Schools, hobby workshops and small electronics labs want to engrave and lightly mill wood, plastics and circuit boards on an ordinary table, from files sent by a computer. They need a small three-axis desktop CNC router. It is ordered from a catalogue, arrives as a kit of prepared units and is finished by a teacher or pupil with hex keys and a screwdriver. Between lessons it stands on a shelf. One person carries it. It works indoors, in dry dust.

The maker packs hobby kits and has a small plastics shop. New tooling must pay back within two years, and there are no fitters to align machines one by one. We plan 5,000 a year. The works cost, without the power supply, should stay under 100 euros.

| Need | Target or limit |
|---|---|
| Working travel | 160 × 100 × 45 mm |
| Workpiece | 1 kg |
| Cutting force at the bit | 20 N, any direction |
| Feed, all axes | 15 mm/s |
| Tool speed | 9,000 rpm |
| Tool shank | 3.175 mm |
| Line position, engraving at 5 N | within 0.2 mm |
| Longest job | 2 hours |
| Size over everything | 350 wide, 320 deep, 300 mm high |
| Mass | 5 kg at most |
| Supply, already in the catalogue | 24 V, 5 A, plug 5.5/2.5 mm |
| Control | G-code over USB |
| Stopping | one switch stops every motor |

# The design

## What the bit does to the machine

Three load cases govern:

- **Milling:** 20 N at the bit. At the radius of a 3.175 mm tool that is 20 × 1.59 mm = 0.032 N·m.
- **Lifting the spindle:** 20 N plus about 5 N of weight.
- **A crash:** pupils will drive axes into clamps and stops, so every thrust path must stand a stalled motor.

## Fixed gantry, moving table

| Choice | Taken | Rejected, and why |
|---|---|---|
| Layout | Fixed gantry, moving table | A moving gantry needs guided feet under both uprights and takes three motors' leads along. The table has no wires. |
| Drive | Tr8 screw, 4 mm lead | A 16-tooth belt pulley moves 32 mm a turn: 0.16 mm a full step, against 0.02 mm. |
| Frame | 20 × 20 slot profile | A welded frame needs its rod seats machined true. |
| Carriages | Moulded ABS | Milled aluminium needs machine time on every face. At 5,000 a year moulds suit the cost aim better. |

One profile section gives eight bars: two 240 mm rails, four 220 mm cross members and two 200 mm uprights. The base is 240 × 260 mm. Brackets and two braces tie the gantry to it.

## Finding the travel

- **Y:** 206 mm between the rod supports, less a 100 mm table, leaves 106 mm.
- **X:** 226 mm between supports, less a 60 mm carriage, leaves 166 mm.
- **Z:** 79 mm inside the C-shaped carriage, less a 33 mm slide, leaves 46 mm.

Z is the tight one. Two 24 mm ball bushes end to end on each rod would leave at most 79 − 48 = 31 mm, so each Z rod gets one bush.

At the lower stop the supplied bit just reaches the table. At the upper stop it is 46 mm above it, level with the carriage's underside.

## Thrust and lost motion

All axes use the same NEMA 17 stepper. In microsteps it holds 0.18 N·m. At 52 % screw efficiency that gives 2π × 0.52 × 0.18 / 0.004 = 147 N. A feed of 15 mm/s is 225 rpm.

A single nut would let the bit shift by the thread's play at each reversal. Each axis therefore has two brass nuts. One is screwed to the moulding and takes thrust both ways. The other slides in a keyed pocket and is pushed away by a spring: 3.2 N/mm × 10 mm = 32 N, or 29 to 35 N depending on where the threads start. That exceeds the 25 N worst case on Z. The spring's drag leaves about 115 N one way.

Z needs most: (25 + 32) × 0.004 / (2π × 0.52) = 0.07 N·m of the 0.18 available.

Thrust runs through a rigid coupling into the motor's bearings. The shaft has up to 0.2 mm of end float between them, which the sprung nuts can't take up. The far ends of the X and Y screws run in 688 bearings that carry no thrust.

## How far the tip gives way

With 20 N pushing at table level, the lower X rod carries 20/2 + 20 × 93/68 = 37 N. An 8 mm rod over 226 mm then bends 37 × 226³ / (48 × 206,000 × 201) = 0.21 mm if its ends pivot, and a quarter of that if the supports hold them square. Carried down to the tip, this is 0.12 to 0.5 mm at 20 N, or 0.03 to 0.12 mm at 5 N.

Rods of 10 mm would be 2.4 times stiffer, but need larger bushes, supports and mouldings. I keep 8 mm for cost; whether milling then needs slower passes stays open until the finish is tested.

## A warm motor in a plastic slide

A bought 775 motor gives 9,000 rpm and 0.05 N·m, above the 0.032 needed. The slide grips only its 45 mm flux ring, so the cooling slots stay open just above. One M4 bolt closes the slit clamp. A turned sleeve takes the 3.175 mm shank.

The bit runs bare within a pupil's reach and can break in a crash. It needs a clear guard that ends the job when opened and without which the spindle won't run; its fit within the size limit has to be worked out.

## Pieces and how they are made

| Pieces | Material | Process |
|---|---|---|
| Rails, cross members, uprights, table | Aluminium 6063-T6 | Extruded, sawn, anodised |
| Braces, table blocks, nut block, pillow block, bearing arm, carriage, slide | ABS | Injection-moulded; bearing seats bored |
| Guide rods | Hardened shaft steel | Cut, chamfered |
| Nut springs | Spring steel | Coiled |
| Couplings | Aluminium 6061-T6 | Turned, anodised |
| Motor plates, switch plate | Mild steel S235 | Stamped, blackened |
| Tool holder | Stainless steel 303 | Turned |
| Control board | FR4 | Etched, populated |

The seven mouldings have 0.5 to 1° of draft on most walls and are cored to keep walls thin. A bush needs 0.08 mm of interference, finer than our moulds hold. The seats are therefore moulded small and bored afterwards, down to a shoulder.

Lead screws, nuts, bushes, bearings, rod supports, brackets, switch and motors are catalogue parts.

## Power, leads and stopping

Running current is 3 × 0.41 + 2.5 + 0.05 = 3.8 A. The board limits the spindle to 3.4 A at a start or jam, which makes about 4.7 A, within the supply's 5 A. One switch cuts all four motors, while USB can keep the logic alive. On the board it would sit behind the gantry, beyond the running bit, so it is a red rocker on a steel plate at the front right. The board watches the 24 V behind it and ends the job when that falls, or the live logic could restart the bit at switch-on.

The board stands behind the gantry on spacers. X, Y and switch leads follow the frame. Z and spindle leads loop over the beam between two clips, with slack for the travel.

## Building it without a fitter

The works presses in bushes, bearings and Z rods, and sends carriage, table and gantry as units. It also pushes the spindle lead onto its motor and plugs the switch lead into the board, where it stays. Both leads have the same board plug: swapped, the steppers' current would turn the bit, and the rocker couldn't stop it. The customer then:

1. joins the base and bolts the table's rod supports to it;
2. adds the Y motor and pillow block;
3. stands up the gantry with brackets and braces;
4. bolts on the carriage, X motor and bearing arm;
5. fits tool holder, bit, switch, board and leads.

Supports are tightened with the table or carriage run up against them, which lines up rods and screws without shims. Turn-in slot nuts can be added at any time. For service, with the Z motor off, the Z rods are driven out through 5 mm holes under their seats.

## Check against the brief

| Target | Verdict |
|---|---|
| Travel | Met: 166 × 106 × 46 mm between stops |
| Workpiece 1 kg | Met: with the 20 N cut, 30 N at a table corner puts 30 × 159/138 × 86/72 = 41 N on the nearest bush, rated 274 N |
| Cutting force 20 N | Drives met: 115 N at stall, 29 N least preload. Finish at 20 N and the motors' thrust rating to be tested, the latter against a stall's 147 N; if it falls short, the screw bearings that the line needs must take the thrust |
| Feed 15 mm/s | Met by calculation: 0.07 of 0.18 N·m |
| 9,000 rpm, 3.175 mm shank | Met: motor rated 9,000 rpm, sleeve bored 3.175 mm |
| Line within 0.2 mm | Missed in the worst case: rods 0.12 mm plus Z bush play 0.12 mm make 0.24 mm, before play in the X and Y bushes and the motor shafts' end float. All this play and float has to go, through preloaded bushes and screw bearings, which would leave the rods' 0.12 mm. That costs more and needs a trial |
| Two-hour job | To be tested with the guard closed: spindle heat in ABS |
| Size | Met without the guard: 311 × 286 × 265 mm over motors, switch and screw heads, with at least 34 mm left each way for leads |
| Mass | About 4 kg estimated without the guard; to be weighed with it |
| Supply | Met by calculation: 3.8 of 5 A running, about 4.7 A at a start or jam. The latter is to be measured, and the spindle's limit lowered if needed. Jack J1 must suit the 5.5/2.5 mm plug |
| G-code over USB | Met in hardware: the board has a controller and a USB bridge. Firmware to be tested |
| One switch | Met: a rocker at the front cuts all four motors. That the job ends with it is up to the firmware, to be tested before release |
| Hand tools only | Met, with press fits done at the works |
| Dry dust | Not shown: board, screws and spindle slots are open, and copper dust conducts. The board needs a cover, the rest a dust trial |
| Cost, tooling payback | Not costed: parts, labour and moulds must be priced against 100 euros and two years before tooling is ordered. Served by one profile section for the whole frame, one stepper type, ABS mouldings and round rods |

Weak spots. The first has to go; table stops, clamp and plugs also stay open until put right. I accept the rest.

- One bush on each Z rod lets the bit nod: 0.04 mm of play × 71.5/24 = 0.12 mm each way.
- There are no limit switches. The table overlaps its rod supports by only 0.8 mm in height, rounded edge on rounded edge, so a stalled table may ride up until its blocks meet them. At the front stop its edge runs 1 mm over the pillow block with almost no gap. The table needs taller stops, the pillow block a lower top.
- A stalled plunge pushes the spindle up in its clamp with as much as 147 N. Whether the clamp holds is to be tested warm, as ABS creeps; if it slips, the slide needs a stop above the flux ring.
- Z has no brake. Screw friction and the motor's detent hold it.
- A repair could still swap the spindle and switch plugs at the board. Plugs and sockets are to be marked, and one pair must change to a type that doesn't fit the other.
- The supplied bit projects 18 mm from its holder, which limits the depth of a narrow cut.
- Some carriage and slide rib junctions are thick and may show sink marks.

## A bare bit and a wandering line

The changes for these two aren't yet in the model that follows. The guard holds up its release, and so does the line until it is engraved within 0.2 mm at 5 N.

design.py (build123d, millimetres) builds the pieces and their assembly, and ends with product, the parts list, where each made piece names the folder of its shop programs. Its other words: bodies: what moves as one, the first standing still; joins: how the copies of a body hold; joints: a tree, each at 0 in the pose drawn; stops: copies that meet at the end of a range; couples: gears, screws, belts and cables; cables: drawn only; order: each copy with the way it comes from, and how far; show: about six seconds of the product at work; carries: the load of its use; yearly: how many are made in a year; spec: the ratings, loads, sizes and flows of such a product; drives: what moves each axis; tools: tool points with their payload. Part 1 of 3:

FILE: design.py
"""CNC desktop router: fixed gantry, moving table, 160 x 100 x 45 of travel.

x runs from the rear of the base to its front (machine Y), y along the gantry (machine X), z up.
"""
import math
from collections import Counter, namedtuple
from functools import cache

from build123d import *


# ---------------------------------------------------------------- frame
PROFILE = 20  # 20 x 20 profile, slot 6
PROFILE_CORNER = 1.5
PROFILE_FILLET = 0.5
SLOT_OPEN, SLOT_WIDE, SLOT_LIP, SLOT_DEEP = 6.2, 11, 1.5, 6.1  # the hammer nuts have 0.3 of play between lips and flanks
PROFILE_WEB = 1.5
PORT_D = 5
RAIL_L, CROSS_L, UPRIGHT_L = 240, 220, 200
UPRIGHT_X = 16
LOWER_BEAM_Z = 134
TABLE_L, TABLE_SLOTS = 180, 5

# die-cast corner bracket 2028
BRACKET_LEG, BRACKET_FLOOR, BRACKET_RIB, BRACKET_TOE, BRACKET_FLAT = 28, 3, 2, 7, 3.5
BRACKET_HOLE = 17.5  # from the corner
BRACKET_DRAFT, BRACKET_CORE_DRAFT = 1, 2.5
BRACKET_SLOT = (8, 6)  # screw slot, which a captive washer bridges: length, width
BRACKET_TAB = (23, 26.5, 1.2, 5.8)  # locating tab: from, to, height, width

BRACE_LEG, BRACE_FOOT, BRACE_TOE, BRACE_CHORD = 89, 22, 7, 4.5
BRACE_BAR, BRACE_FIRST_BAR, BRACE_PITCH, BRACE_BARS = 3, 11, 17, 4
BRACE_WINDOWS = (4, 74)
BRACE_HOLE, BRACE_FLOOR, BRACE_SINK = 80.5, 5, 10
BRACE_POCKET, BRACE_POCKET_AT = (11, 3, 3.8), (81.5, 6.7)  # two in each foot: length, width, depth; along the leg, off the middle

# ---------------------------------------------------------------- guides
ROD_D = 8
ROD_CHAMFER = 0.5
X_ROD_L, Y_ROD_L, Z_ROD_L = 260, 240, 95
X_ROD_GAP, Y_ROD_GAP, Z_ROD_GAP = 68, 138, 36
Y_ROD_START = -2.5
Z_ROD_KNOCK_OUT = 5  # hole through the shoulder that each Z rod stands on
# SK8 shaft support
SUPPORT_FOOT, SUPPORT_T, SUPPORT_FOOT_H, SUPPORT_BODY, SUPPORT_H = 42, 14, 5, 18, 32.8
SUPPORT_AXIS, SUPPORT_HOLES, SUPPORT_SLIT = 20, 32, 1.2
PINCH_Z, PINCH_SINK_D, PINCH_SINK = 27.5, 7.5, 4.2
# LM8UU ball bush and 688 ball bearing
BUSH_D, BUSH_L = 15, 24
BEARING_D, BEARING_W, BEARING_RELIEF, BALL_CIRCLE, BALL_D = 16, 5, 13, 12, 2.4
PRESS = 0.08  # interference of bushes, bearings and Z rods in their seats, which have a shoulder and are sized to H7 after moulding
BUSH_CORE = 14.35  # the tips of the drafted cores that form the bushes' seats in carriage and slide
POCKET_PLAY = 0.3  # a side, in pockets for nuts and washers; half as much on the flats that key a nut
LEAD_IN = 0.5
M3_CLEAR, M4_CLEAR, M5_CLEAR = 3.4, 4.5, 5.5
M5_LENGTHS = (8, 10, 12, 14)
WASHERS = {4: (9, 0.8), 5: (10, 1)}  # ISO 7089: outside, thickness

# ---------------------------------------------------------------- drives
# rolled Tr8 x 4 (P2) lead screw, two starts, right hand
SCREW_D, SCREW_ROOT, SCREW_PITCH, SCREW_STARTS, SCREW_FLANK = 8, 5.8, 2, 2, 15
SCREW_LEAD = SCREW_PITCH * SCREW_STARTS
SCREW_GROOVE = 0.6  # width at the root
SCREW_CHAMFER = 1.3
SCREW_FLAT, SCREW_FLAT_L = 2.8, 7
X_SCREW_L, Y_SCREW_L, Z_SCREW_L = 253, 223, 90
# T8 flange nut with two flats. Each axis has two: one is screwed to the moulding, the other floats in a keyed pocket on a spring
NUT_BARREL, NUT_L, NUT_COLLAR, NUT_FLANGE, NUT_FLANGE_T, NUT_FLATS, NUT_HOLES, NUT_HOLE_D = 10.2, 6, 1.5, 22, 3.5, 10.5, 16, 3.2
NUT_BORE, NUT_ROOT, NUT_GROOVE = 6.2, 8.3, 0.9  # the nuts' thread
NUT_SEAT, NUT_WEB, NUT_FLOAT = 10.5, 5, 2  # the barrel's bore, the wall between fixed nut and spring, the room under the sprung flange
NUT_SCREW, NUT_PILOT, NUT_ROOM = (2.9, 9.5), 2.3, 18.8  # the room takes the screws' points, beside the spring
# 3.2 N/mm: 32 N as fitted, and 29 to 35 N wherever the nuts' threads start, against 20 N of cutting force
SPRING_D, SPRING_WIRE, SPRING_COILS, SPRING_FREE, SPRING_L, SPRING_BORE = 13, 1.2, 4, 23, 13, 13.6
NUT_SPAN = NUT_WEB + SPRING_L  # from flange to flange; on X, whole pitches more
COUPLING_D, COUPLING_L, COUPLING_STEP, COUPLING_GAP = 14, 25, 16, 2.5
COUPLING_SHAFT_SCREW, COUPLING_LEAD_SCREW = 6.5, 20.5
COUPLING_ROOM, X_COUPLING_DEEP, Z_COUPLING_DEEP = 15.5, 9, 3.5  # where carriage and slide run over a coupling
# NEMA 17 stepper
MOTOR_S, MOTOR_L, MOTOR_HOLES, MOTOR_PILOT, MOTOR_PILOT_H, MOTOR_TAP = 42, 34, 31, 22, 2, 4.5
MOTOR_FRONT, MOTOR_REAR, MOTOR_CAP_CHAMFER, MOTOR_STACK_CHAMFER = 8, 9, 4.5, 7
SHAFT_D, SHAFT_L, SHAFT_FLAT, SHAFT_FLAT_L = 5, 18, 2, 15
STATOR_BORE, STATOR_YOKE, STATOR_POLE, STATOR_POLES = 26, 37, 4, 8
MOTOR_SOCKET = (13.9, 4.5, 6)  # PH six-way socket on the rear cap
MOTOR_SOCKET_Z = -29.5
PLATE_T, PLATE_TAIL, PLATE_SCREWS, PLATE_BORE, PLATE_CORNER = 3, 39, 24, 22.4, 1.5
STANDOFF_L, STANDOFF_AF, STANDOFF_STUD, STANDOFF_TAP = 15, 4.7, 4, 7

# ---------------------------------------------------------------- mouldings, cored from below, from behind and from the right
PLASTIC = "ABS"
WALL, RIB, THIN_RIB = 3, 2.5, 2
DRAFT, CORE_DRAFT = 0.5, 1
POCKET_CORNER, ROOT_R = 1.4, 1
SPOT_FACE = 0.5  # squares a seat in a drafted wall
BLOCK_L, BLOCK_FLANGE, BLOCK_FLANGE_T, BLOCK_BODY, BLOCK_AXIS, BLOCK_CHAMFER = 26, 42, 6.5, 25, 12, 6
BLOCK_HOLES, BLOCK_HOLE_Z, BLOCK_SCALLOP, BLOCK_BUSH_Z = 32, 17.5, 9.5, 1.5
BLOCK_TRENCH, BLOCK_WING = (5.5, 10.5, 5), (12.5, 19, 3.5)  # pockets in the flange's seat: from, to, depth
NUT_BLOCK_L, NUT_BLOCK_WEB, NUT_BLOCK_BAY, NUT_BLOCK_WING = 23.5, 5.6, 19.6, (12, 19, 3.5)
SCREW_BOSS = 10  # round an M5 hole
PILLOW_FOOT, PILLOW_FOOT_H, PILLOW_T, PILLOW_R, PILLOW_HOLES = 44, 6.5, 16, 12, 34
PILLOW_WINDOW, PILLOW_FLOOR, PILLOW_RING = 16, 3, 10.5
PILLOW_POCKET, PILLOW_POCKET_X = (3, 11.5, 4), 11  # under each leg: width, length, depth
ARM_T, ARM_R, ARM_TAIL, ARM_LIP, ARM_HOLE = 8.5, 11.5, 43, 4, 9.5
ARM_WINDOW, ARM_WINDOW_L, ARM_RING = 17, 13.5, 10
# carriage, from the middle of the X screw
CARRIAGE_W, CARRIAGE_BACK, CARRIAGE_WALL = 60, -10, 11
CARRIAGE_BOTTOM, CARRIAGE_FLOOR, CARRIAGE_CEILING, CARRIAGE_TOP = -47, -38, 41, 51
CARRIAGE_LOWER_NOSE, CARRIAGE_UPPER_NOSE, CARRIAGE_HOLLOW_R, CARRIAGE_COUPLING_HOLE = 38, 51, 24, 23
CARRIAGE_BUSH_SINK = 2
CARRIAGE_BUSH_DEEP = CARRIAGE_BUSH_SINK + BUSH_L
CARRIAGE_SIDE, CARRIAGE_RIB_Y, CARRIAGE_RIB_Z = 3.5, MOTOR_HOLES / 2, 14  # the upright ribs stand behind the standoff screws' grooves, which thin their roots
ROOF_T, ROOF_BEAM_T, ROOF_SPAN = 4, 5, (9, 45.5)  # at the right face: the top wall is hollow underneath, between these x, and its beam holds the Z rods
ROD_BOSS, SCREW_PASSAGE, BUSH_RELIEF, BUSH_STOP, CLIP_BOSS = 12, 9, 13.5, 1.5, 7
M3_SINK, HEAD_POCKET, STANDOFF_SEAT, STANDOFF_SCREW_L = 6.4, 8, 47.5, 10
KEY_ANGLE = 66  # a key's way to the Z coupling, out of the right side between rod and standoff screw
# slide, from the Z screw at its underside
SLIDE_W, SLIDE_H, SLIDE_BACK, SLIDE_NOSE, SLIDE_CHAMFER = 56, 33, -13, 71, 15
SLIDE_DECK, SLIDE_BAY = 3.5, (5.8, 26)  # the top's thickness; the room between bush seats and clamp: from, to
SLIDE_PINS = ((-9.1, 24, 3.2), (-8, 9.6, 4.4))  # cored holes behind each bush seat: x, y, diameter
CLAMP_BORE, CLAMP_SLIT, CLAMP_LIP, CLAMP_LIP_H = 45.1, 2, 42.6, 2  # the spindle's flux ring stands on the lip
CLAMP_LAND, CLAMP_JAW_X = 11, 57.5  # the bore is relieved between lands of this width, but not behind the pinch bolt, up to this x
CLAMP_BOLT_Y, CLAMP_BOLT_L, CLAMP_HEAD_X, CLAMP_NUT_X = 26.5, 25, 55, 34
CLAMP_HOLE_L = 27  # the bolt's tip stays off the hole's floor even with the slit drawn shut
CLAMP_LUG_X, CLAMP_LUG_Y, CLAMP_LUG_H = 27, 32, 11.5
CLAMP_POCKETS, CLAMP_POCKET_DEEP = ((28.5, 38), (48, 62)), 4  # beside the lug, on both sides of the slit
SQUARE_NUT, SQUARE_NUT_H = 7, 2.2  # DIN 562 M4
DRIVER_HOLE = 3.5  # a 2.5 key's way through the slide to the front standoff screws
X_NUT_SINK, Z_NUT_SINK = 14.5, 6.5  # of the fixed nuts
X_NUT_SPAN = CARRIAGE_W - X_NUT_SINK - NUT_FLANGE_T  # the sprung flange lies flush with the left face

# ---------------------------------------------------------------- spindle
# 775 motor, from its lower face
CAN_D, CAN_L, CAN_WALL, RING_D, RING_FROM, RING_TO = 42, 66, 1.5, 45, 8, 40
CAN_BOSS, CAN_BOSS_H, CAN_HOLES = 17.4, 5, 29
CAN_VENT, CAN_VENT_H, CAN_VENT_Z = 18, 7.5, 45.5
SPINDLE_SHAFT, SPINDLE_TAIL = 21, 10
TERMINAL_GAP, TERMINAL_W, TERMINAL_T, TERMINAL_H = 34, 6.3, 0.8, 9
HOLDER_D, HOLDER_L, HOLDER_STEP, HOLDER_SCREWS = 11, 22, 10, (5, 16)
BIT_D, BIT_L, BIT_ANGLE, BIT_TIP = 3.175, 28, 20, 0.1

# ---------------------------------------------------------------- control board, seen from the rear
BOARD_W, BOARD_H, BOARD_T, BOARD_CORNER, BOARD_HOLES_X, BOARD_HOLE_D = 84, 94, 1.6, 2, 70, 5.3
BOARD_Y, SPACER_L, SPACER_D = 66, 5, 10
MOTOR_SOCKETS = {"X": (-22, 39), "Y": (0, 39), "Z": (22, 39)}
SPINDLE_SOCKET, SWITCH_AT = (35, 8), (33, -19)
DRIVER_Y, JACK_X, JACK_L, USB_X = 23, 20, 13.7, -18
XH_SOCKET, VH_SOCKET = (12.4, 5.8, 7), (7.9, 8.5, 9)
VH_PITCH, VH_HOLE, PIN_ROW = 3.96, 1.7, 0.5
RECEPTACLE_L, RECEPTACLE_CRIMP = 6, 4
FRAME_CLIP_Z, CARRIAGE_CLIP, CLIP_PILOT, CLIP_PILOT_L = 196, (3, 14.5), 2.7, 7.5  # the cable clips' screws

# ---------------------------------------------------------------- stop switch, on a plate in front of the front member
SWITCH_Y, SWITCH_UP = 104, 28  # its middle, and how far that lies above the plate's screws
SWITCH_D, SWITCH_L, SWITCH_BEZEL, SWITCH_TERMINALS = 20, 16, 23, 8
SWITCH_PLATE, SWITCH_SCREWS = (-27, 13, -9, 41), (-20, 0)  # the plate's bounds and its screws, from the screw below the switch

# ---------------------------------------------------------------- where the axes lie
HALF = PROFILE / 2
SIDE_Y = CROSS_L / 2 + HALF
TOP_BEAM_Z = PROFILE + UPRIGHT_L - HALF
GANTRY_FACE = UPRIGHT_X + HALF
Y_AXIS_Z = PROFILE + SUPPORT_AXIS
X_AXIS_X, X_AXIS_Z = GANTRY_FACE + SUPPORT_AXIS, 165
Z_AXIS_AHEAD, SPINDLE_AHEAD = 29, 43
Z_AXIS_X = X_AXIS_X + Z_AXIS_AHEAD
SPINDLE_X = Z_AXIS_X + SPINDLE_AHEAD
TABLE_X, TABLE_Z = SPINDLE_X, Y_AXIS_Z + BLOCK_AXIS
TABLE_W = TABLE_SLOTS * PROFILE
SLIDE_Z = 149
CAN_Z = SLIDE_Z + CLAMP_LIP_H - RING_FROM
BOARD_HOLES_Y = TOP_BEAM_Z - LOWER_BEAM_Z
PLATE_REACH = X_AXIS_X - UPRIGHT_X

X, Y, Z = Vector(1, 0, 0), Vector(0, 1, 0), Vector(0, 0, 1)
BOTH = (-1, 1)
ON_BASE = (Align.CENTER, Align.CENTER, Align.MIN)
HANGING = (Align.CENTER, Align.CENTER, Align.MAX)


def at(origin, z_dir, x_dir):
    return Plane(origin, x_dir=x_dir, z_dir=z_dir).location


def slope(degrees):
    return math.tan(math.radians(degrees))


def drill(start, way, d, depth, lead_in=0):
    """Cuts a flat-bottomed hole into the part that is being built."""
    plane = Plane(start, z_dir=way)
    add(Solid.make_cylinder(d / 2, depth, plane), mode=Mode.SUBTRACT)
    if lead_in:
        add(Solid.make_cone(d / 2 + lead_in, d / 2, lead_in, plane), mode=Mode.SUBTRACT)


def core_pin(start, way, d, length, angle=CORE_DRAFT):
    """It widens from that diameter by its draft."""
    return Solid.make_cone(d / 2, d / 2 + length * slope(angle), length, Plane(start, z_dir=way))


def cored_hole(start, way, d, depth, angle=CORE_DRAFT):
    add(core_pin(start, way, d, depth, angle), mode=Mode.SUBTRACT)


def patch(u0, u1, v0, v1, mode=Mode.ADD):
    """A rectangle between those bounds, in the sketch that is being built."""
    with BuildSketch(mode=Mode.PRIVATE) as area:
        with Locations(((u0 + u1) / 2, (v0 + v1) / 2)):
            Rectangle(abs(u1 - u0), abs(v1 - v0))
    add(area.sketch, mode=mode)


def pockets(plane, plan, depth, angle=CORE_DRAFT):
    """What a core leaves hollow: the plan's faces sunk along the plane's normal, with draft, round corners and a round floor."""
    rooms = []
    for face in plan.faces():
        with BuildPart(mode=Mode.PRIVATE) as room:
            with BuildSketch(plane) as mouth:
                add(face)
                fillet(mouth.vertices(), POCKET_CORNER)
            extrude(mouth.sketch, amount=depth)
            draft(room.faces().sort_by(Axis(plane.origin, plane.z_dir))[1:-1], plane, angle)
            fillet(room.faces().sort_by(Axis(plane.origin, plane.z_dir))[-1].edges(), ROOT_R)
        rooms.append(room.part)
    return rooms


# ================================================================ profiles
def profile_section(cells):
    """A row of 20 mm cells with a T-slot in each outer face and a cavity between neighbours."""
    core = HALF - SLOT_DEEP
    web = PROFILE_WEB / math.sqrt(2)
    slot = [(SLOT_OPEN / 2, HALF + 1), (SLOT_OPEN / 2, HALF - SLOT_LIP), (SLOT_WIDE / 2, HALF - SLOT_LIP), (SLOT_WIDE / 2, SLOT_WIDE / 2 + web), (core - web, core)]
    slot = [(-u, v) for u, v in slot] + slot[::-1]
    neck = HALF - SLOT_WIDE / 2 - PROFILE_WEB
    cavity = [(HALF - core, core - web), (neck, HALF - neck - web), (neck, HALF - SLOT_LIP)]
    cavity += [(-u, v) for u, v in cavity[::-1]]
    cavity += [(-u, -v) for u, v in cavity]
    end = (cells - 1) * HALF
    with BuildSketch() as section:
        RectangleRounded(cells * PROFILE, PROFILE, PROFILE_CORNER)
        with GridLocations(PROFILE, 0, cells, 1):
            Polygon(*slot, align=None, mode=Mode.SUBTRACT)
            Polygon(*slot, align=None, rotation=180, mode=Mode.SUBTRACT)
        for side in BOTH:
            with Locations((side * end, 0)):
                Polygon(*slot, align=None, rotation=-90 * side, mode=Mode.SUBTRACT)
        if cells > 1:
            with GridLocations(PROFILE, 0, cells - 1, 1):
                Polygon(*cavity, align=None, mode=Mode.SUBTRACT)
        fillet([v for v in section.vertices() if abs(v.X) < end + HALF - 2 or abs(v.Y) < HALF - 2], PROFILE_FILLET)
        with GridLocations(PROFILE, 0, cells, 1):
            Circle(PORT_D / 2, mode=Mode.SUBTRACT)
    return section.sketch


def profile(cells, length):
    section = profile_section(cells)
    with BuildPart() as bar:
        extrude(section, amount=length)
    return bar.part


def make_side_rail():
    return profile(1, RAIL_L)


def make_cross_member():
    return profile(1, CROSS_L)


def make_upright():
    return profile(1, UPRIGHT_L)


def make_table():
    return profile(TABLE_SLOTS, TABLE_L)


# ================================================================ braces and rods; bought: brackets and supports
BRACKET_PARTING = BRACKET_LEG / math.sqrt(2)
BRACKET_LEGS = Plane((0, 0, 0), x_dir=(1, 0, 1), z_dir=(0, -1, 0))


def bracket_blank():
    """The bracket's outside, with its draft and locating tabs."""
    step = BRACKET_LEG - BRACKET_FLAT
    tab_from, tab_to, tab_h, tab_w = BRACKET_TAB
    tab = [(tab_from, 0), (tab_from, -tab_h), (tab_to - 1.25 * tab_h, -tab_h), (tab_to, 0)]
    side = [(HALF - abs(z - BRACKET_PARTING) * slope(BRACKET_DRAFT), z) for z in (-1, BRACKET_PARTING, BRACKET_LEG)]
    with BuildPart() as blank:
        with BuildSketch(BRACKET_LEGS):
            Polygon((0, 0), (BRACKET_LEG, 0), (BRACKET_LEG, BRACKET_TOE), (step, BRACKET_TOE), (BRACKET_TOE, step), (BRACKET_TOE, BRACKET_LEG), (0, BRACKET_LEG), align=None)
        extrude(amount=HALF + 1, both=True)
        with BuildSketch(Plane.YZ):
            Polygon(*side, *[(-y, z) for y, z in side[::-1]], align=None)
        extrude(amount=BRACKET_LEG, both=True, mode=Mode.INTERSECT)
        with BuildSketch(BRACKET_LEGS):
            Polygon(*tab, align=None)
            Polygon(*[(v, u) for u, v in tab[::-1]], align=None)
        extrude(amount=tab_w / 2, both=True)
    return blank.part


def bracket_hollow():
    """The room between the ribs."""
    mouth = HALF - BRACKET_RIB
    root = mouth - BRACKET_LEG * slope(BRACKET_CORE_DRAFT)
    with BuildPart() as hollow:
        with BuildSketch(BRACKET_LEGS):
            with Locations((BRACKET_FLOOR, BRACKET_FLOOR)):
                Rectangle(2 * BRACKET_LEG, 2 * BRACKET_LEG, align=Align.MIN)
        extrude(amount=HALF, both=True)
        with BuildSketch(Plane.YZ):
            Polygon((-root, 0), (root, 0), (mouth, BRACKET_LEG), (-mouth, BRACKET_LEG), align=None)
        extrude(amount=2 * BRACKET_LEG, both=True, mode=Mode.INTERSECT)
        fillet(hollow.edges().filter_by(lambda e: e.center().Z < BRACKET_LEG - 1), 1)
    return hollow.part


def make_corner_bracket():
    """Stands on its corner; the legs rise at 45 degrees."""
    blank, hollow = bracket_blank(), bracket_hollow()
    with BuildPart() as bracket:
        add(blank)
        add(hollow, mode=Mode.SUBTRACT)
        for side in BOTH:
            with BuildSketch(Plane((0, 0, 0), x_dir=(side, 0, 1), z_dir=(-side, 0, 1))):
                with Locations((BRACKET_HOLE, 0)):
                    SlotOverall(*BRACKET_SLOT)
            extrude(amount=BRACKET_FLOOR + 1, mode=Mode.SUBTRACT)
    return bracket.part


BRACE_FEET = [Plane(along * BRACE_POCKET_AT[0] + Z * HALF, x_dir=along, z_dir=way) for along, way in ((X, Y), (Y, X))]


def make_brace():
    """Lies on its right side, with the frame's corner at the origin; its feet are square."""
    inner, outer = BRACE_LEG - BRACE_FOOT, BRACE_LEG + BRACE_TOE
    low, high = BRACE_WINDOWS
    length, width, depth = BRACE_POCKET
    with BuildSketch() as windows:
        Polygon((inner + BRACE_CHORD, 0), (outer - BRACE_CHORD, 0), (0, outer - BRACE_CHORD), (0, inner + BRACE_CHORD), align=None)
        patch(low, high, low, high, Mode.INTERSECT)
        for k in range(BRACE_BARS):
            with Locations((BRACE_FIRST_BAR + k * BRACE_PITCH,) * 2):
                Rectangle(BRACE_BAR, 2 * BRACE_LEG, mode=Mode.SUBTRACT)
                Rectangle(2 * BRACE_LEG, BRACE_BAR, mode=Mode.SUBTRACT)
        fillet(windows.vertices(), 0.6)
    with BuildSketch() as sole:
        with GridLocations(0, 2 * BRACE_POCKET_AT[1], 1, 2):
            Rectangle(length, width)
    hollows = [room for foot in BRACE_FEET for room in pockets(foot, sole.sketch, depth)]
    with BuildPart() as brace:
        with BuildSketch():
            Polygon((inner, 0), (BRACE_LEG, 0), (BRACE_LEG, BRACE_TOE), (BRACE_TOE, BRACE_LEG), (0, BRACE_LEG), (0, inner), align=None)
        extrude(amount=PROFILE)
        draft(brace.faces().filter_by(Axis.Z, reverse=True).filter_by(lambda f: min(f.center().X, f.center().Y) > 1), Plane.XY, DRAFT)
        extrude(windows.sketch, amount=PROFILE, taper=DRAFT, mode=Mode.SUBTRACT)
        add(hollows, mode=Mode.SUBTRACT)
        for along, way in ((X, Y), (Y, X)):
            foot = along * BRACE_HOLE + Z * HALF
            cored_hole(foot + way * BRACE_FLOOR, -way, M5_CLEAR, BRACE_FLOOR)
            cored_hole(foot + way * BRACE_FLOOR, way, BRACE_SINK, BRACE_FOOT)
    return brace.part


def support_section():
    with BuildSketch() as section:
        Rectangle(SUPPORT_FOOT, SUPPORT_FOOT_H, align=(Align.CENTER, Align.MIN))
        Rectangle(SUPPORT_BODY, SUPPORT_H, align=(Align.CENTER, Align.MIN))
        fillet(section.vertices(), PROFILE_FILLET)
    return section.sketch


def make_rod_support():
    """SK8: the foot on z = 0, the bore along x, the pinch screw's head at -y."""
    section = Plane.YZ * support_section()
    with BuildPart() as support:
        extrude(section, amount=SUPPORT_T / 2, both=True)
        for side in BOTH:
            drill((side * SUPPORT_T / 2, 0, SUPPORT_AXIS), X * -side, ROD_D, SUPPORT_T / 2, 0.3)
            drill((0, side * SUPPORT_HOLES / 2, 0), Z, M5_CLEAR, SUPPORT_FOOT_H)
        with Locations((0, 0, SUPPORT_AXIS)):
            Box(SUPPORT_T, SUPPORT_SLIT, SUPPORT_H, align=ON_BASE, mode=Mode.SUBTRACT)
        cheek = (0, -SUPPORT_BODY / 2, PINCH_Z)
        drill(cheek, Y, PINCH_SINK_D, PINCH_SINK)
        drill(cheek, Y, M4_CLEAR, SUPPORT_BODY / 2)
        drill(cheek, Y, 4, SUPPORT_BODY)  # M4
    return support.part


def rod(length):
    with BuildPart() as bar:
        Cylinder(ROD_D / 2, length, align=ON_BASE)
        chamfer(bar.edges().filter_by(GeomType.CIRCLE), ROD_CHAMFER)
    return bar.part


def make_x_rod():
    return rod(X_ROD_L)


def make_y_rod():
    return rod(Y_ROD_L)


def make_z_rod():
    return rod(Z_ROD_L)


# ================================================================ springs and couplings; bought: lead screws and their nuts
@cache
def thread_groove(root_d, crest_d, width):
    """One turn of one start's groove, which is that wide at its root."""
    root = root_d / 2
    mouth = crest_d / 2 + math.copysign(0.3, crest_d - root_d)
    wide = width + 2 * abs(mouth - root) * slope(SCREW_FLANK)
    with BuildPart() as groove:
        with BuildLine() as path:
            Helix(SCREW_LEAD, SCREW_LEAD, SCREW_D / 2)
        with BuildSketch(Plane.XZ):
            Polygon((root, -width / 2), (mouth, -wide / 2), (mouth, wide / 2), (root, width / 2), align=None)
        sweep(path=path.line, is_frenet=True)
    return groove.part


def thread_turns(phase, low, high):
    """A groove at each pitch from low to high, one of which crosses the +x side at that height."""
    first = low - SCREW_LEAD - SCREW_PITCH + (phase + SCREW_LEAD / 4 - low) % SCREW_PITCH
    return [Location((0, 0, first + k * SCREW_PITCH), (0, 0, 90)) for k in range(int((high + 1 - first) / SCREW_PITCH) + 1)]


def lead_screw(length, axis):
    """The coupling's end lies on z = 0, with its flat toward +x; the thread is in step with that axis's nuts."""
    groove = thread_groove(SCREW_ROOT, SCREW_D, SCREW_GROOVE)
    tooth = (SCREWS[axis].inverse() * NUTS[axis] * Pos(SCREW_D / 2, 0, NUT_SPAN / 2)).position
    phase = tooth.Z - SCREW_LEAD * math.atan2(tooth.Y, tooth.X) / math.tau + SCREW_PITCH / 2
    with BuildPart() as screw:
        Cylinder(SCREW_D / 2, length, align=ON_BASE)
        chamfer(screw.edges().filter_by(GeomType.CIRCLE), SCREW_CHAMFER)
        with Locations((SCREW_FLAT, 0, 0)):
            Box(SCREW_D, SCREW_D, SCREW_FLAT_L, align=(Align.MIN, Align.CENTER, Align.MIN), mode=Mode.SUBTRACT)
        with Locations(*thread_turns(round(phase, 2), 0, length)):
            add(groove, mode=Mode.SUBTRACT)
    return screw.part


def make_x_lead_screw():
    return lead_screw(X_SCREW_L, 0)


def make_y_lead_screw():
    return lead_screw(Y_SCREW_L, 1)


def make_z_lead_screw():
    return lead_screw(Z_SCREW_L, 2)


def nut_flange(play=0):
    with BuildSketch() as flange:
        Circle(NUT_FLANGE / 2 + play)
        Rectangle(2 * NUT_FLANGE, NUT_FLATS + play, mode=Mode.INTERSECT)
    return flange.sketch


def make_flange_nut():
    """The flange's seat lies on z = 0, with the barrel above it."""
    flange, groove = nut_flange(), thread_groove(NUT_ROOT, NUT_BORE, NUT_GROOVE)
    back = NUT_FLANGE_T + NUT_COLLAR
    with BuildPart() as nut:
        with Locations((0, 0, -back)):
            Cylinder(NUT_BARREL / 2, back + NUT_L, align=ON_BASE)
        chamfer(nut.edges().filter_by(GeomType.CIRCLE), 0.3)
        extrude(flange, amount=-NUT_FLANGE_T)
        Hole(NUT_BORE / 2)
        with Locations(*thread_turns(NUT_SPAN / 2, -back, NUT_L)):
            add(groove, mode=Mode.SUBTRACT)
        with GridLocations(NUT_HOLES, 0, 2, 1):
            Hole(NUT_HOLE_D / 2)
    return nut.part


def make_nut_spring():
    with BuildPart() as spring:
        Cylinder(SPRING_D / 2, SPRING_L, align=ON_BASE)
        Hole(SPRING_D / 2 - SPRING_WIRE)
    return spring.part


def fixed_nut_seat(sink):
    """The room for the fixed nut and its screws, through a web that lies that deep in its piece; in the nut's coordinates"""
    flange = nut_flange(POCKET_PLAY)
    with BuildPart() as seat:
        Cylinder(NUT_SEAT / 2, NUT_WEB + LEAD_IN, align=ON_BASE)
        with GridLocations(NUT_HOLES, 0, 2, 1):
            Cylinder(NUT_PILOT / 2, NUT_WEB + LEAD_IN, align=ON_BASE)
        extrude(flange, amount=-sink, taper=-CORE_DRAFT)
    return seat.part


def sprung_nut_room(span, mouth):
    """The room for the spring, and the keyway for the flange that floats on it; in the fixed nut's coordinates"""
    flange, seat, float_ = nut_flange(POCKET_PLAY), span - SPRING_L, span - NUT_FLOAT
    with BuildPart() as room:
        with BuildSketch(Plane.XY.offset(seat)):
            RectangleRounded(NUT_ROOM, NUT_FLATS - 1, 4)
        extrude(amount=float_ - seat)
        with Locations((0, 0, seat)):
            Cone(SPRING_BORE / 2, SPRING_BORE / 2 + (mouth - seat) * slope(DRAFT), mouth - seat, align=ON_BASE)
        extrude(Pos(0, 0, float_) * flange, amount=mouth - float_)
        extrude(Pos(0, 0, mouth - LEAD_IN) * flange, amount=LEAD_IN, taper=-45)
    return room.part


def make_coupling():
    """The motor's end lies on z = 0."""
    with BuildPart() as coupling:
        Cylinder(COUPLING_D / 2, COUPLING_L, align=ON_BASE)
        chamfer(coupling.edges().filter_by(GeomType.CIRCLE), LEAD_IN)
        drill((0, 0, 0), Z, SHAFT_D, COUPLING_STEP, 0.3)
        drill((0, 0, COUPLING_L), -Z, SCREW_D, COUPLING_L - COUPLING_STEP, 0.3)
        drill((0, 0, COUPLING_SHAFT_SCREW), -Y, 4, COUPLING_D)  # M4
        drill((0, 0, COUPLING_LEAD_SCREW), X, 4, COUPLING_D)  # M4
    return coupling.part


def make_motor_plate():
    """NEMA 17 face, with the motor's axis at the origin."""
    with BuildPart() as plate:
        with BuildSketch():
            with Locations(((MOTOR_S / 2 - PLATE_TAIL) / 2, 0)):
                RectangleRounded(MOTOR_S / 2 + PLATE_TAIL, MOTOR_S, PLATE_CORNER)
        extrude(amount=PLATE_T)
        Hole(PLATE_BORE / 2)
        with GridLocations(MOTOR_HOLES, MOTOR_HOLES, 2, 2):
            Hole(M3_CLEAR / 2)
        with Locations((-PLATE_REACH, 0)), GridLocations(0, PLATE_SCREWS, 1, 2):
            Hole(M5_CLEAR / 2)
    return plate.part


def make_switch_plate():
    """The screw below the switch lies at the origin."""
    with BuildPart() as plate:
        with BuildSketch() as outline:
            patch(*SWITCH_PLATE)
            fillet(outline.vertices(), PLATE_CORNER)
        extrude(amount=PLATE_T)
        with Locations(*[(x, 0) for x in SWITCH_SCREWS]):
            Hole(M5_CLEAR / 2)
        with Locations((0, SWITCH_UP)):
            Hole((SWITCH_D - PLUG_PRESS) / 2)
    return plate.part


def make_tool_holder():
    """Set-screw sleeve from the 5 mm shaft to a 1/8 inch shank, which enters at z = 0"""
    with BuildPart() as holder:
        Cylinder(HOLDER_D / 2, HOLDER_L, align=ON_BASE)
        chamfer(holder.edges().filter_by(GeomType.CIRCLE), LEAD_IN)
        drill((0, 0, 0), Z, BIT_D, HOLDER_STEP, 0.3)
        drill((0, 0, HOLDER_L), -Z, SHAFT_D, HOLDER_L - HOLDER_STEP, 0.3)
        for z, side in zip(HOLDER_SCREWS, BOTH):
            drill((0, 0, z), X * side, 3, HOLDER_D)  # M3, opposite each other for balance
    return holder.part


# ================================================================ mouldings
BLOCK_SEAT = Plane((0, BLOCK_AXIS, 0), x_dir=X, z_dir=-Y)


def block_body(length, hole_z):
    """A block under the table: its bore along z, the flange toward +y."""
    with BuildPart() as block:
        with BuildSketch() as outline:
            Rectangle(BLOCK_BODY, 2 * BLOCK_AXIS)
            chamfer(outline.vertices().group_by(Axis.Y)[0], BLOCK_CHAMFER)
            with Locations((0, BLOCK_AXIS)):
                Rectangle(BLOCK_FLANGE, BLOCK_FLANGE_T, align=(Align.CENTER, Align.MAX))
        extrude(amount=length)
        draft(block.faces().filter_by(Axis.X) + block.faces().filter_by(Axis.Z), BLOCK_SEAT, DRAFT)
        fillet(block.edges().filter_by(Axis.Z).group_by(Axis.Y)[-2].sort_by(Axis.X)[1:-1], ROOT_R)
        for side in BOTH:
            seat = (side * BLOCK_HOLES / 2, BLOCK_AXIS - BLOCK_FLANGE_T, hole_z)
            cored_hole(seat, Y, M5_CLEAR, BLOCK_FLANGE_T)
            cored_hole(seat, -Y, BLOCK_SCALLOP, 2 * BLOCK_AXIS)
    return block.part


def block_pockets(lane, *spans):
    """Pockets in the flange's seat, on both sides of the bore"""
    inner, outer, depth = lane
    with BuildSketch() as plan:
        for side in BOTH:
            for start, end in spans:
                patch(side * inner, side * outer, start, end)
    return pockets(BLOCK_SEAT, plan.sketch, depth)


def make_table_block(bush_seat=BUSH_D - PRESS):
    body = block_body(BLOCK_L, BLOCK_HOLE_Z)
    hollows = block_pockets(BLOCK_TRENCH, (THIN_RIB, BLOCK_L - THIN_RIB)) + block_pockets(BLOCK_WING, (THIN_RIB, BLOCK_HOLE_Z - SCREW_BOSS / 2))
    with BuildPart() as block:
        add(body)
        add(hollows, mode=Mode.SUBTRACT)
        drill((0, 0, BLOCK_L), -Z, bush_seat, BLOCK_L - BLOCK_BUSH_Z, LEAD_IN + (BUSH_D - PRESS - bush_seat) / 2)
        Hole(BEARING_RELIEF / 2)
    return block.part


def make_nut_block():
    """The fixed nut's seat lies on z = SPOT_FACE; between the two nuts' webs the block is open below"""
    middle = NUT_BLOCK_L / 2
    body = block_body(NUT_BLOCK_L, middle)
    with BuildSketch() as plan:
        patch(-NUT_BLOCK_BAY / 2, NUT_BLOCK_BAY / 2, -NUT_BLOCK_WEB, NUT_BLOCK_WEB - NUT_BLOCK_L)
    hollows = pockets(Plane((0, -BLOCK_AXIS, 0), x_dir=X, z_dir=Y), plan.sketch, 2 * BLOCK_AXIS - WALL, DRAFT)
    hollows += block_pockets(NUT_BLOCK_WING, (THIN_RIB, middle - SCREW_BOSS / 2), (middle + SCREW_BOSS / 2, NUT_BLOCK_L - THIN_RIB))
    nuts = [fixed_nut_seat(1), sprung_nut_room(NUT_SPAN, NUT_BLOCK_L - SPOT_FACE)]
    with BuildPart() as block:
        add(body)
        add(hollows, mode=Mode.SUBTRACT)
        with Locations((0, 0, SPOT_FACE)):
            add(nuts, mode=Mode.SUBTRACT)
    return block.part


PILLOW_SOLE = Plane((0, -SUPPORT_AXIS, PILLOW_T / 2), x_dir=X, z_dir=Y)


def make_pillow_block():
    """The bore along z, the square foot toward -y; the bearing enters from the front, at the top."""
    width, length, depth = PILLOW_POCKET
    with BuildSketch() as window:
        Rectangle(PILLOW_WINDOW, SUPPORT_AXIS - PILLOW_FLOOR, align=(Align.CENTER, Align.MAX))
        Circle(PILLOW_RING, mode=Mode.SUBTRACT)
        fillet(window.vertices(), 0.6)
    with BuildSketch() as sole:
        with GridLocations(2 * PILLOW_POCKET_X, 0, 2, 1):
            Rectangle(width, length)
    hollows = pockets(PILLOW_SOLE, sole.sketch, depth)
    with BuildPart() as block:
        with BuildSketch() as outline:
            Circle(PILLOW_R)
            Rectangle(2 * PILLOW_R, SUPPORT_AXIS, align=(Align.CENTER, Align.MAX))
            patch(-PILLOW_FOOT / 2, PILLOW_FOOT / 2, -SUPPORT_AXIS - 1, PILLOW_FOOT_H - SUPPORT_AXIS)
            fillet(outline.vertices().group_by(Axis.Y)[1].sort_by(Axis.X)[1:-1], 0.6)
        extrude(amount=PILLOW_T, taper=DRAFT)
        split(bisect_by=PILLOW_SOLE)
        extrude(window.sketch, amount=PILLOW_T, taper=DRAFT, mode=Mode.SUBTRACT)
        add(hollows, mode=Mode.SUBTRACT)
        drill((0, 0, PILLOW_T), -Z, BEARING_D - PRESS, BEARING_W, LEAD_IN)
        cored_hole((0, 0, PILLOW_T), -Z, BEARING_RELIEF, PILLOW_T)
        cored_hole((0, 0, PILLOW_T - BEARING_W - RIB), -Z, BEARING_D, PILLOW_T)
        for side in BOTH:
            cored_hole((side * PILLOW_HOLES / 2, PILLOW_FOOT_H - SUPPORT_AXIS, PILLOW_T / 2), -Y, M5_CLEAR, PILLOW_FOOT_H)
    return block.part


def make_bearing_arm():
    """The outer face lies on z = 0; a lip behind the upright keeps the arm level."""
    inside, lip = Plane.XY.offset(ARM_T), -PLATE_REACH - HALF
    with BuildSketch() as window:
        Rectangle(ARM_WINDOW_L, ARM_WINDOW, align=(Align.MAX, Align.CENTER))
        Circle(ARM_RING, mode=Mode.SUBTRACT)
        fillet(window.vertices(), 0.5)
    with BuildSketch() as plan:  # four pockets round the screw's boss
        patch(lip + LEAD_IN, -ARM_WINDOW_L - RIB, RIB - ARM_R, ARM_R - RIB)
        with Locations((-PLATE_REACH, 0)):
            Circle(SCREW_BOSS / 2, mode=Mode.SUBTRACT)
            Rectangle(ARM_TAIL, THIN_RIB, mode=Mode.SUBTRACT)
            Rectangle(THIN_RIB, ARM_TAIL, mode=Mode.SUBTRACT)
    hollows = pockets(Plane(inside.origin, x_dir=X, z_dir=-Z), plan.sketch, ARM_T - WALL)
    with BuildPart() as arm:
        with BuildSketch(inside):
            Circle(ARM_R)
            Rectangle(ARM_TAIL, 2 * ARM_R, align=(Align.MAX, Align.CENTER))
        extrude(amount=-ARM_T, taper=CORE_DRAFT)
        with BuildSketch(inside):
            patch(-ARM_TAIL, lip, -ARM_R, ARM_R)
        extrude(amount=ARM_LIP, taper=DRAFT)
        extrude(Pos(0, 0, ARM_T) * window.sketch, amount=-ARM_T, taper=CORE_DRAFT, mode=Mode.SUBTRACT)
        add(hollows, mode=Mode.SUBTRACT)
        drill((0, 0, ARM_T), -Z, BEARING_D - PRESS, BEARING_W, LEAD_IN)
        drill((0, 0, ARM_T), -Z, BEARING_RELIEF, BEARING_W + 0.6)
        cored_hole((0, 0, 0), Z, ARM_HOLE, ARM_T)
        cored_hole((-PLATE_REACH, 0, 0), Z, M5_CLEAR, ARM_T)
    return arm.part


X_NUT_IN_CARRIAGE = at((0, CARRIAGE_W / 2 - X_NUT_SINK, 0), -Y, Z)
Z_MOTOR_FACE = CARRIAGE_TOP + STANDOFF_L
KEY_WAY = X.rotate(Axis.Z, KEY_ANGLE)
STANDOFFS = [(Z_AXIS_AHEAD + i * MOTOR_HOLES / 2, j * MOTOR_HOLES / 2) for i in BOTH for j in BOTH]
CARRIAGE_INSIDE = CARRIAGE_W / 2 - CARRIAGE_SIDE
BUSH_TUBE = BUSH_D / 2 + THIN_RIB


def standoff_seat(x, y):
    """The front screws' heads sit in pockets, the rear ones' on the roof's drafted underside."""
    return STANDOFF_SEAT if x > Z_AXIS_AHEAD else CARRIAGE_TOP - ROOF_T - (CARRIAGE_W / 2 - y) * slope(DRAFT)


def carriage_back_pockets():
    """Three rows between the bush tubes, whose middle one leaves the webs of fixed nut and spring, and one above them"""
    rear = Plane((CARRIAGE_BACK, 0, 0), x_dir=Y, z_dir=X)
    nut, (clip_x, clip_y) = CARRIAGE_W / 2 - X_NUT_SINK, CARRIAGE_CLIP
    spring, top_row = nut - X_NUT_SPAN + SPRING_L, (X_ROD_GAP / 2 + BUSH_TUBE, CARRIAGE_TOP - WALL)
    with BuildSketch() as rows:
        Rectangle(2 * CARRIAGE_INSIDE, X_ROD_GAP - 2 * BUSH_TUBE)
        with GridLocations(0, 2 * CARRIAGE_RIB_Z, 1, 2):
            Rectangle(CARRIAGE_W, THIN_RIB, mode=Mode.SUBTRACT)
        with GridLocations(2 * CARRIAGE_RIB_Y, 4 * CARRIAGE_RIB_Z, 2, 2):
            Rectangle(THIN_RIB, 2 * CARRIAGE_RIB_Z, mode=Mode.SUBTRACT)
        patch(nut - NUT_WEB, nut + SPOT_FACE, -CARRIAGE_RIB_Z, CARRIAGE_RIB_Z, Mode.SUBTRACT)
        patch(spring - 2 * SPOT_FACE, spring + WALL, -CARRIAGE_RIB_Z, CARRIAGE_RIB_Z, Mode.SUBTRACT)
    with BuildSketch() as above:
        patch(-CARRIAGE_INSIDE, CARRIAGE_INSIDE, *top_row)
        with Locations((-CARRIAGE_RIB_Y, 0)):
            Rectangle(THIN_RIB, 2 * CARRIAGE_TOP, mode=Mode.SUBTRACT)
        patch(clip_y - CLIP_BOSS / 2, clip_y + CLIP_BOSS / 2, *top_row, Mode.SUBTRACT)
    with BuildSketch() as behind_clip:
        patch(clip_y - CLIP_BOSS / 2 + THIN_RIB, clip_y + CLIP_BOSS / 2 - THIN_RIB, *top_row)
    floors = ((rows, CARRIAGE_WALL - RIB), (above, ROOF_SPAN[0] - THIN_RIB), (behind_clip, clip_x - CLIP_BOSS / 2))
    return [room for plan, x in floors for room in pockets(rear, plan.sketch, x - CARRIAGE_BACK, DRAFT)]


def carriage_floor_pockets():
    """Under the lower bush tube, and round the bosses of Z rods and screw"""
    underside, tube = Plane.XY.offset(CARRIAGE_BOTTOM), BUSH_D / 2
    with BuildSketch() as under_tube:
        patch(CARRIAGE_BACK + THIN_RIB, tube - THIN_RIB, -CARRIAGE_INSIDE, CARRIAGE_INSIDE)
        Rectangle(CARRIAGE_W, THIN_RIB, mode=Mode.SUBTRACT)
    with BuildSketch() as bays:
        patch(tube, CARRIAGE_LOWER_NOSE - WALL, WALL - CARRIAGE_W / 2, CARRIAGE_W / 2 - WALL)
        with Locations((Z_AXIS_AHEAD - ROD_BOSS / 2, 0)):
            Rectangle(CARRIAGE_W, SCREW_PASSAGE + 2 * THIN_RIB, align=(Align.MIN, Align.CENTER), mode=Mode.SUBTRACT)
            with GridLocations(0, Z_ROD_GAP, 1, 2):
                Rectangle(CARRIAGE_W, ROD_BOSS, align=(Align.MIN, Align.CENTER), mode=Mode.SUBTRACT)
        with GridLocations(0, (Z_ROD_GAP + ROD_BOSS - THIN_RIB) / 2, 1, 3):
            Rectangle(2 * CARRIAGE_W, THIN_RIB, mode=Mode.SUBTRACT)
    return pockets(underside, under_tube.sketch, -X_ROD_GAP / 2 - BUSH_TUBE - CARRIAGE_BOTTOM) + pockets(underside, bays.sketch, CARRIAGE_FLOOR - WALL - CARRIAGE_BOTTOM)


def carriage_roof_channel():
    """Under the top wall, open to the right; lips in front and on the left keep the wall's full height"""
    rear, front = ROOF_SPAN
    low, roof, beam = CARRIAGE_CEILING - 2, CARRIAGE_TOP - ROOF_T, CARRIAGE_TOP - ROOF_BEAM_T
    flanks = [(Z_AXIS_AHEAD + side * (ROD_BOSS / 2 + out), z) for side, out, z in ((1, RIB, roof), (1, 0, beam), (-1, 0, beam), (-1, RIB, roof))]
    with BuildSketch() as section:
        Polygon((rear, low), (front, low), (front, roof), *flanks, (rear, roof), align=None)
    return pockets(Plane.XZ.offset(-CARRIAGE_W / 2), section.sketch, CARRIAGE_W / 2 + CARRIAGE_INSIDE, DRAFT)


def carriage_head_pockets():
    """In the front lip, for the heads of the front standoff screws"""
    x, y = STANDOFFS[-1]
    with BuildSketch() as plan:
        for side in BOTH:
            patch(x - HEAD_POCKET / 2, x + HEAD_POCKET / 2, side * (y - HEAD_POCKET / 2), side * CARRIAGE_INSIDE)
    return pockets(Plane.XY.offset(CARRIAGE_CEILING), plan.sketch, STANDOFF_SEAT - CARRIAGE_CEILING)


def make_carriage(rod_seat=ROD_D - PRESS):
    """The origin lies on the X screw, in the middle of the back wall."""
    hollows = carriage_back_pockets() + carriage_floor_pockets() + carriage_roof_channel() + carriage_head_pockets()
    nuts = [fixed_nut_seat(X_NUT_SINK), sprung_nut_room(X_NUT_SPAN, CARRIAGE_W - X_NUT_SINK)]
    floor_tip = CARRIAGE_FLOOR - (CARRIAGE_LOWER_NOSE - CARRIAGE_WALL) * slope(DRAFT)
    ceiling_tip = CARRIAGE_CEILING + (CARRIAGE_UPPER_NOSE - CARRIAGE_WALL) * slope(DRAFT)
    with BuildPart() as carriage:
        with BuildSketch(Plane.XZ) as side_view:
            Polygon((CARRIAGE_BACK, CARRIAGE_BOTTOM), (CARRIAGE_LOWER_NOSE, CARRIAGE_BOTTOM), (CARRIAGE_LOWER_NOSE, floor_tip), (CARRIAGE_WALL, CARRIAGE_FLOOR),
                    (CARRIAGE_WALL, CARRIAGE_CEILING), (CARRIAGE_UPPER_NOSE, ceiling_tip), (CARRIAGE_UPPER_NOSE, CARRIAGE_TOP), (CARRIAGE_BACK, CARRIAGE_TOP), align=None)
            fillet([v for v in side_view.vertices() if abs(v.X - CARRIAGE_WALL) < 1], ROOT_R)
        extrude(amount=CARRIAGE_W / 2, both=True)
        drill((Z_AXIS_AHEAD + SPINDLE_AHEAD, 0, 0), Z, 2 * CARRIAGE_HOLLOW_R, CARRIAGE_TOP)
        # X axis: each bush is pressed in from its side, down to a rib in the middle of the bore; the nuts
        for level in BOTH:
            for side in BOTH:
                drill((0, side * CARRIAGE_W / 2, level * X_ROD_GAP / 2), Y * -side, BUSH_D - PRESS, CARRIAGE_BUSH_DEEP, LEAD_IN)
            drill((0, CARRIAGE_W / 2, level * X_ROD_GAP / 2), -Y, BUSH_CORE, CARRIAGE_W)
            with Locations((-BUSH_D / 2, 0, level * X_ROD_GAP / 2)):
                Box(2 * BUSH_STOP, CARRIAGE_W - 2 * CARRIAGE_BUSH_DEEP, 2 * WALL)
        with Locations(X_NUT_IN_CARRIAGE):
            add(nuts, mode=Mode.SUBTRACT)
        drill((0, 0, 0), -Y, NUT_SEAT, CARRIAGE_W / 2)
        drill((0, CARRIAGE_W / 2, 0), -Y, COUPLING_ROOM, X_COUPLING_DEEP)
        # Z axis: the rods go in from the top and stand on a shoulder in the floor; screw and coupling
        for side in BOTH:
            foot = Vector(Z_AXIS_AHEAD, side * Z_ROD_GAP / 2)
            drill(foot + Z * CARRIAGE_TOP, -Z, rod_seat, Z_ROD_L, LEAD_IN + (ROD_D - PRESS - rod_seat) / 2)
            drill(foot + Z * CARRIAGE_BOTTOM, Z, Z_ROD_KNOCK_OUT, CARRIAGE_FLOOR - CARRIAGE_BOTTOM)
        cored_hole((Z_AXIS_AHEAD, 0, CARRIAGE_FLOOR), -Z, SCREW_PASSAGE, CARRIAGE_FLOOR - CARRIAGE_BOTTOM)
        cored_hole((Z_AXIS_AHEAD, 0, CARRIAGE_CEILING), Z, CARRIAGE_COUPLING_HOLE, CARRIAGE_TOP - CARRIAGE_CEILING)
        # the standoffs' screws; the rear ones are reached from below, through the floor
        for x, y in STANDOFFS:
            drill((x, y, CARRIAGE_TOP), -Z, M3_CLEAR, ROOF_BEAM_T)
        for x, y in STANDOFFS[:2]:
            drill((x, y, CARRIAGE_BOTTOM), Z, M3_SINK, CARRIAGE_CEILING - CARRIAGE_BOTTOM)
        drill((*CARRIAGE_CLIP, CARRIAGE_TOP), -Z, CLIP_PILOT, CLIP_PILOT_L)  # the cable clip's screw
        add(hollows, mode=Mode.SUBTRACT)
    return carriage.part


SLIDE_BUSH_Z = (SLIDE_H - BUSH_L) / 2
SLIDE_RIGHT = Plane.XZ.offset(-SLIDE_W / 2)


def slide_outline():
    with BuildSketch() as outline:
        patch(SLIDE_BACK, SLIDE_NOSE, -SLIDE_W / 2, SLIDE_W / 2)
        chamfer(outline.vertices().group_by(Axis.X)[-1], SLIDE_CHAMFER)
    return outline.sketch

def slide_pockets():
    """From below: the bays between bush seats, nuts and clamp, and the reliefs between the bore's lands"""
    inside, column = offset(slide_outline(), -WALL), NUT_FLATS / 2 + RIB
    with BuildSketch() as bays:
        patch(*SLIDE_BAY, WALL - SLIDE_W / 2, SLIDE_W / 2 - WALL)
        with GridLocations(0, Z_ROD_GAP, 1, 2):
            Circle(BUSH_TUBE + 0.3, mode=Mode.SUBTRACT)
        patch(0, NUT_FLANGE / 2 + RIB, -column, column, Mode.SUBTRACT)
        with GridLocations(0, 2 * column - RIB, 1, 2):
            Rectangle(SLIDE_NOSE, RIB, mode=Mode.SUBTRACT)
        with Locations((SPINDLE_AHEAD, 0)):
            Circle(CLAMP_BORE / 2 + RIB, mode=Mode.SUBTRACT)
    with BuildSketch() as reliefs:
        add(inside)
        patch(SLIDE_BACK, SLIDE_BAY[1] + RIB, -SLIDE_W, SLIDE_W, Mode.SUBTRACT)
        with Locations((SPINDLE_AHEAD, 0)):
            Circle(CLAMP_LIP / 2 - WALL, mode=Mode.SUBTRACT)
            for turn in (0, 90):
                Rectangle(SLIDE_NOSE, CLAMP_LAND, rotation=turn, mode=Mode.SUBTRACT)
            Rectangle(SLIDE_W, RIB, rotation=-45, align=(Align.MIN, Align.CENTER), mode=Mode.SUBTRACT)
        patch(SLIDE_BACK, CLAMP_JAW_X, 0, SLIDE_W, Mode.SUBTRACT)
    return [room for plan in (bays, reliefs) for room in pockets(Plane.XY, plan.sketch, SLIDE_H - SLIDE_DECK, DRAFT)]


def slide_side_pockets():
    """From the right, above and below the pinch bolt's lug"""
    with BuildSketch() as plan:
        for start, end in CLAMP_POCKETS:
            patch(start, end, RIB, SLIDE_H - RIB)
        with Locations((SPINDLE_AHEAD, SLIDE_H / 2)):
            Rectangle(SLIDE_W, CLAMP_LUG_H + 1, mode=Mode.SUBTRACT)
    return pockets(SLIDE_RIGHT, plan.sketch, CLAMP_POCKET_DEEP)


def make_slide():
    """The origin lies on the Z screw, at the underside."""
    outline, hollows = slide_outline(), slide_pockets() + slide_side_pockets()
    nuts = [fixed_nut_seat(Z_NUT_SINK), sprung_nut_room(NUT_SPAN, SLIDE_H - Z_NUT_SINK)]
    deck = SLIDE_H - SLIDE_DECK
    with BuildPart() as slide:
        extrude(outline, amount=SLIDE_H, taper=DRAFT)
        with BuildSketch(SLIDE_RIGHT.offset(1)):  # the pinch bolt's lug
            with Locations(((CLAMP_LUG_X + CLAMP_HEAD_X) / 2, SLIDE_H / 2)):
                RectangleRounded(CLAMP_HEAD_X - CLAMP_LUG_X + 1, CLAMP_LUG_H, ROOT_R)
        extrude(amount=SLIDE_W / 2 - 1 - CLAMP_LUG_Y, taper=CORE_DRAFT)
        drill((SPINDLE_AHEAD, 0, SLIDE_H), -Z, CLAMP_BORE, SLIDE_H - CLAMP_LIP_H, LEAD_IN)
        drill((SPINDLE_AHEAD, 0, 0), Z, CLAMP_LIP, CLAMP_LIP_H)
        for side in BOTH:
            top = (0, side * Z_ROD_GAP / 2, SLIDE_H)
            drill(top, -Z, BUSH_D - PRESS, SLIDE_H - SLIDE_BUSH_Z, LEAD_IN)
            drill(top, -Z, BUSH_RELIEF, SLIDE_H)
            for x, y, d in SLIDE_PINS:
                cored_hole((x, side * y, deck), -Z, d, deck, DRAFT)
        with Locations((0, 0, Z_NUT_SINK)):
            add(nuts, mode=Mode.SUBTRACT)
        drill((0, 0, SLIDE_H), -Z, COUPLING_ROOM, Z_COUPLING_DEEP)
        for x, y in STANDOFFS[:2]:  # the rear standoff screws pass in grooves, the front ones are reached through holes
            cored_hole((x - Z_AXIS_AHEAD, y, 0), Z, M3_SINK, SLIDE_H)
        for x, y in STANDOFFS[2:]:
            cored_hole((x - Z_AXIS_AHEAD, y, SLIDE_H), -Z, DRIVER_HOLE, SLIDE_H)
        # slit, pinch bolt, the seat of its washer and the slot for its square nut
        with Locations((SPINDLE_AHEAD, 0, 0)):
            Box(CLAMP_SLIT, SLIDE_W, SLIDE_H, align=(Align.CENTER, Align.MIN, Align.MIN), mode=Mode.SUBTRACT)
        seat = (CLAMP_HEAD_X, CLAMP_BOLT_Y, SLIDE_H / 2)
        drill(seat, -X, M4_CLEAR, CLAMP_HOLE_L)
        drill(seat, X, WASHERS[4][0] + 2 * POCKET_PLAY, SLIDE_CHAMFER)
        with Locations((CLAMP_NUT_X, CLAMP_BOLT_Y - (SQUARE_NUT + POCKET_PLAY) / 2, SLIDE_H / 2)):
            Box(SQUARE_NUT_H + POCKET_PLAY, SLIDE_CHAMFER, SQUARE_NUT + POCKET_PLAY, align=(Align.MAX, Align.MIN, Align.CENTER), mode=Mode.SUBTRACT)
        add(hollows, mode=Mode.SUBTRACT)
    return slide.part


def make_control_board():
    with BuildPart() as board:
        with BuildSketch():
            RectangleRounded(BOARD_W, BOARD_H, BOARD_CORNER)
        extrude(amount=BOARD_T)
        with GridLocations(BOARD_HOLES_X, BOARD_HOLES_Y, 2, 2):
            Hole(BOARD_HOLE_D / 2)
        with Locations(SPINDLE_SOCKET, SWITCH_AT), Locations((0, PIN_ROW)), GridLocations(VH_PITCH, 0, 2, 1):
            Hole(VH_HOLE / 2)
    return board.part


# ================================================================ bought: fasteners
def hexagon(across_flats):
    with BuildSketch() as section:
        RegularPolygon(across_flats / 2, 6, major_radius=False)
    return section.sketch


def cap_screw(d, length):
    """ISO 4762"""
    head, key = {3: (5.5, 2.5), 4: (7, 3), 5: (8.5, 4)}[d]
    socket = Pos(0, 0, d) * hexagon(key)
    with BuildPart() as screw:
        Cylinder(head / 2, d, align=ON_BASE)
        Cylinder(d / 2, length, align=HANGING)
        chamfer(screw.edges().group_by(Axis.Z)[0] + screw.edges().group_by(Axis.Z)[-1], 0.1 * d)
        extrude(socket, amount=-0.55 * d, mode=Mode.SUBTRACT)
    return screw.part


def washer_screw(d, length):
    """A cap screw with a captive washer, whose underside lies on z = 0."""
    outside, thickness = WASHERS[d]
    screw = Pos(0, 0, thickness) * cap_screw(d, length)
    with BuildPart() as unit:
        add(screw)
        Cylinder(outside / 2, thickness, align=ON_BASE)
    return unit.part


def make_button_screw():
    """ISO 7380 M3 x 6"""
    socket = Pos(0, 0, 1.65) * hexagon(2)
    with BuildPart() as screw:
        with BuildSketch(Plane.XZ):
            with BuildLine():
                Polyline((1.3, 1.65), (0, 1.65), (0, -6), (1.15, -6), (1.5, -5.65), (1.5, 0), (2.85, 0), (2.85, 0.3))
                RadiusArc((2.85, 0.3), (1.3, 1.65), -3)
            make_face()
        revolve(axis=Axis.Z)
        extrude(socket, amount=-1.1, mode=Mode.SUBTRACT)
    return screw.part


def set_screw(d):
    """ISO 4026, as long as it is thick"""
    socket = hexagon(d / 2)
    with BuildPart() as screw:
        Cylinder(d / 2, d, align=HANGING)
        chamfer(screw.edges().group_by(Axis.Z)[0], 0.12 * d)
        extrude(socket, amount=-0.4 * d, mode=Mode.SUBTRACT)
    return screw.part


def make_square_nut():
    with BuildPart() as nut:
        Box(SQUARE_NUT, SQUARE_NUT, SQUARE_NUT_H, align=ON_BASE)
        Hole(2)
    return nut.part


HAMMER_L, HAMMER_W, HAMMER_T, HAMMER_NECK, HAMMER_BEVEL = 10, 5.8, 3.1, 1.3, 1


def make_hammer_nut(d):
    """The shoulders lie on z = 0, the slot runs along x; two round corners and a bevel all round let it turn in the slot."""
    tip = HAMMER_L / 2 - HAMMER_BEVEL
    with BuildPart() as nut:
        Cone(tip, tip + HAMMER_T, HAMMER_T, align=HANGING)
        with BuildSketch() as plan:
            Rectangle(HAMMER_W, HAMMER_L)
            fillet([v for v in plan.vertices() if v.X * v.Y > 0], 0.45 * HAMMER_W)
        extrude(amount=-HAMMER_T, mode=Mode.INTERSECT)
        with BuildSketch() as neck:
            Rectangle(HAMMER_W, HAMMER_W)
            fillet([v for v in neck.vertices() if v.X * v.Y > 0], 0.45 * HAMMER_W)
        extrude(amount=HAMMER_NECK)
        Hole(d / 2)
    return nut.part


def make_standoff():
    """The tapped end stands on z = 0, the stud points up."""
    section = hexagon(STANDOFF_AF)
    with BuildPart() as standoff:
        extrude(section, amount=STANDOFF_L)
        Cylinder(1.5, STANDOFF_L + STANDOFF_STUD, align=ON_BASE)
        drill((0, 0, 0), Z, 3, STANDOFF_TAP)
    return standoff.part
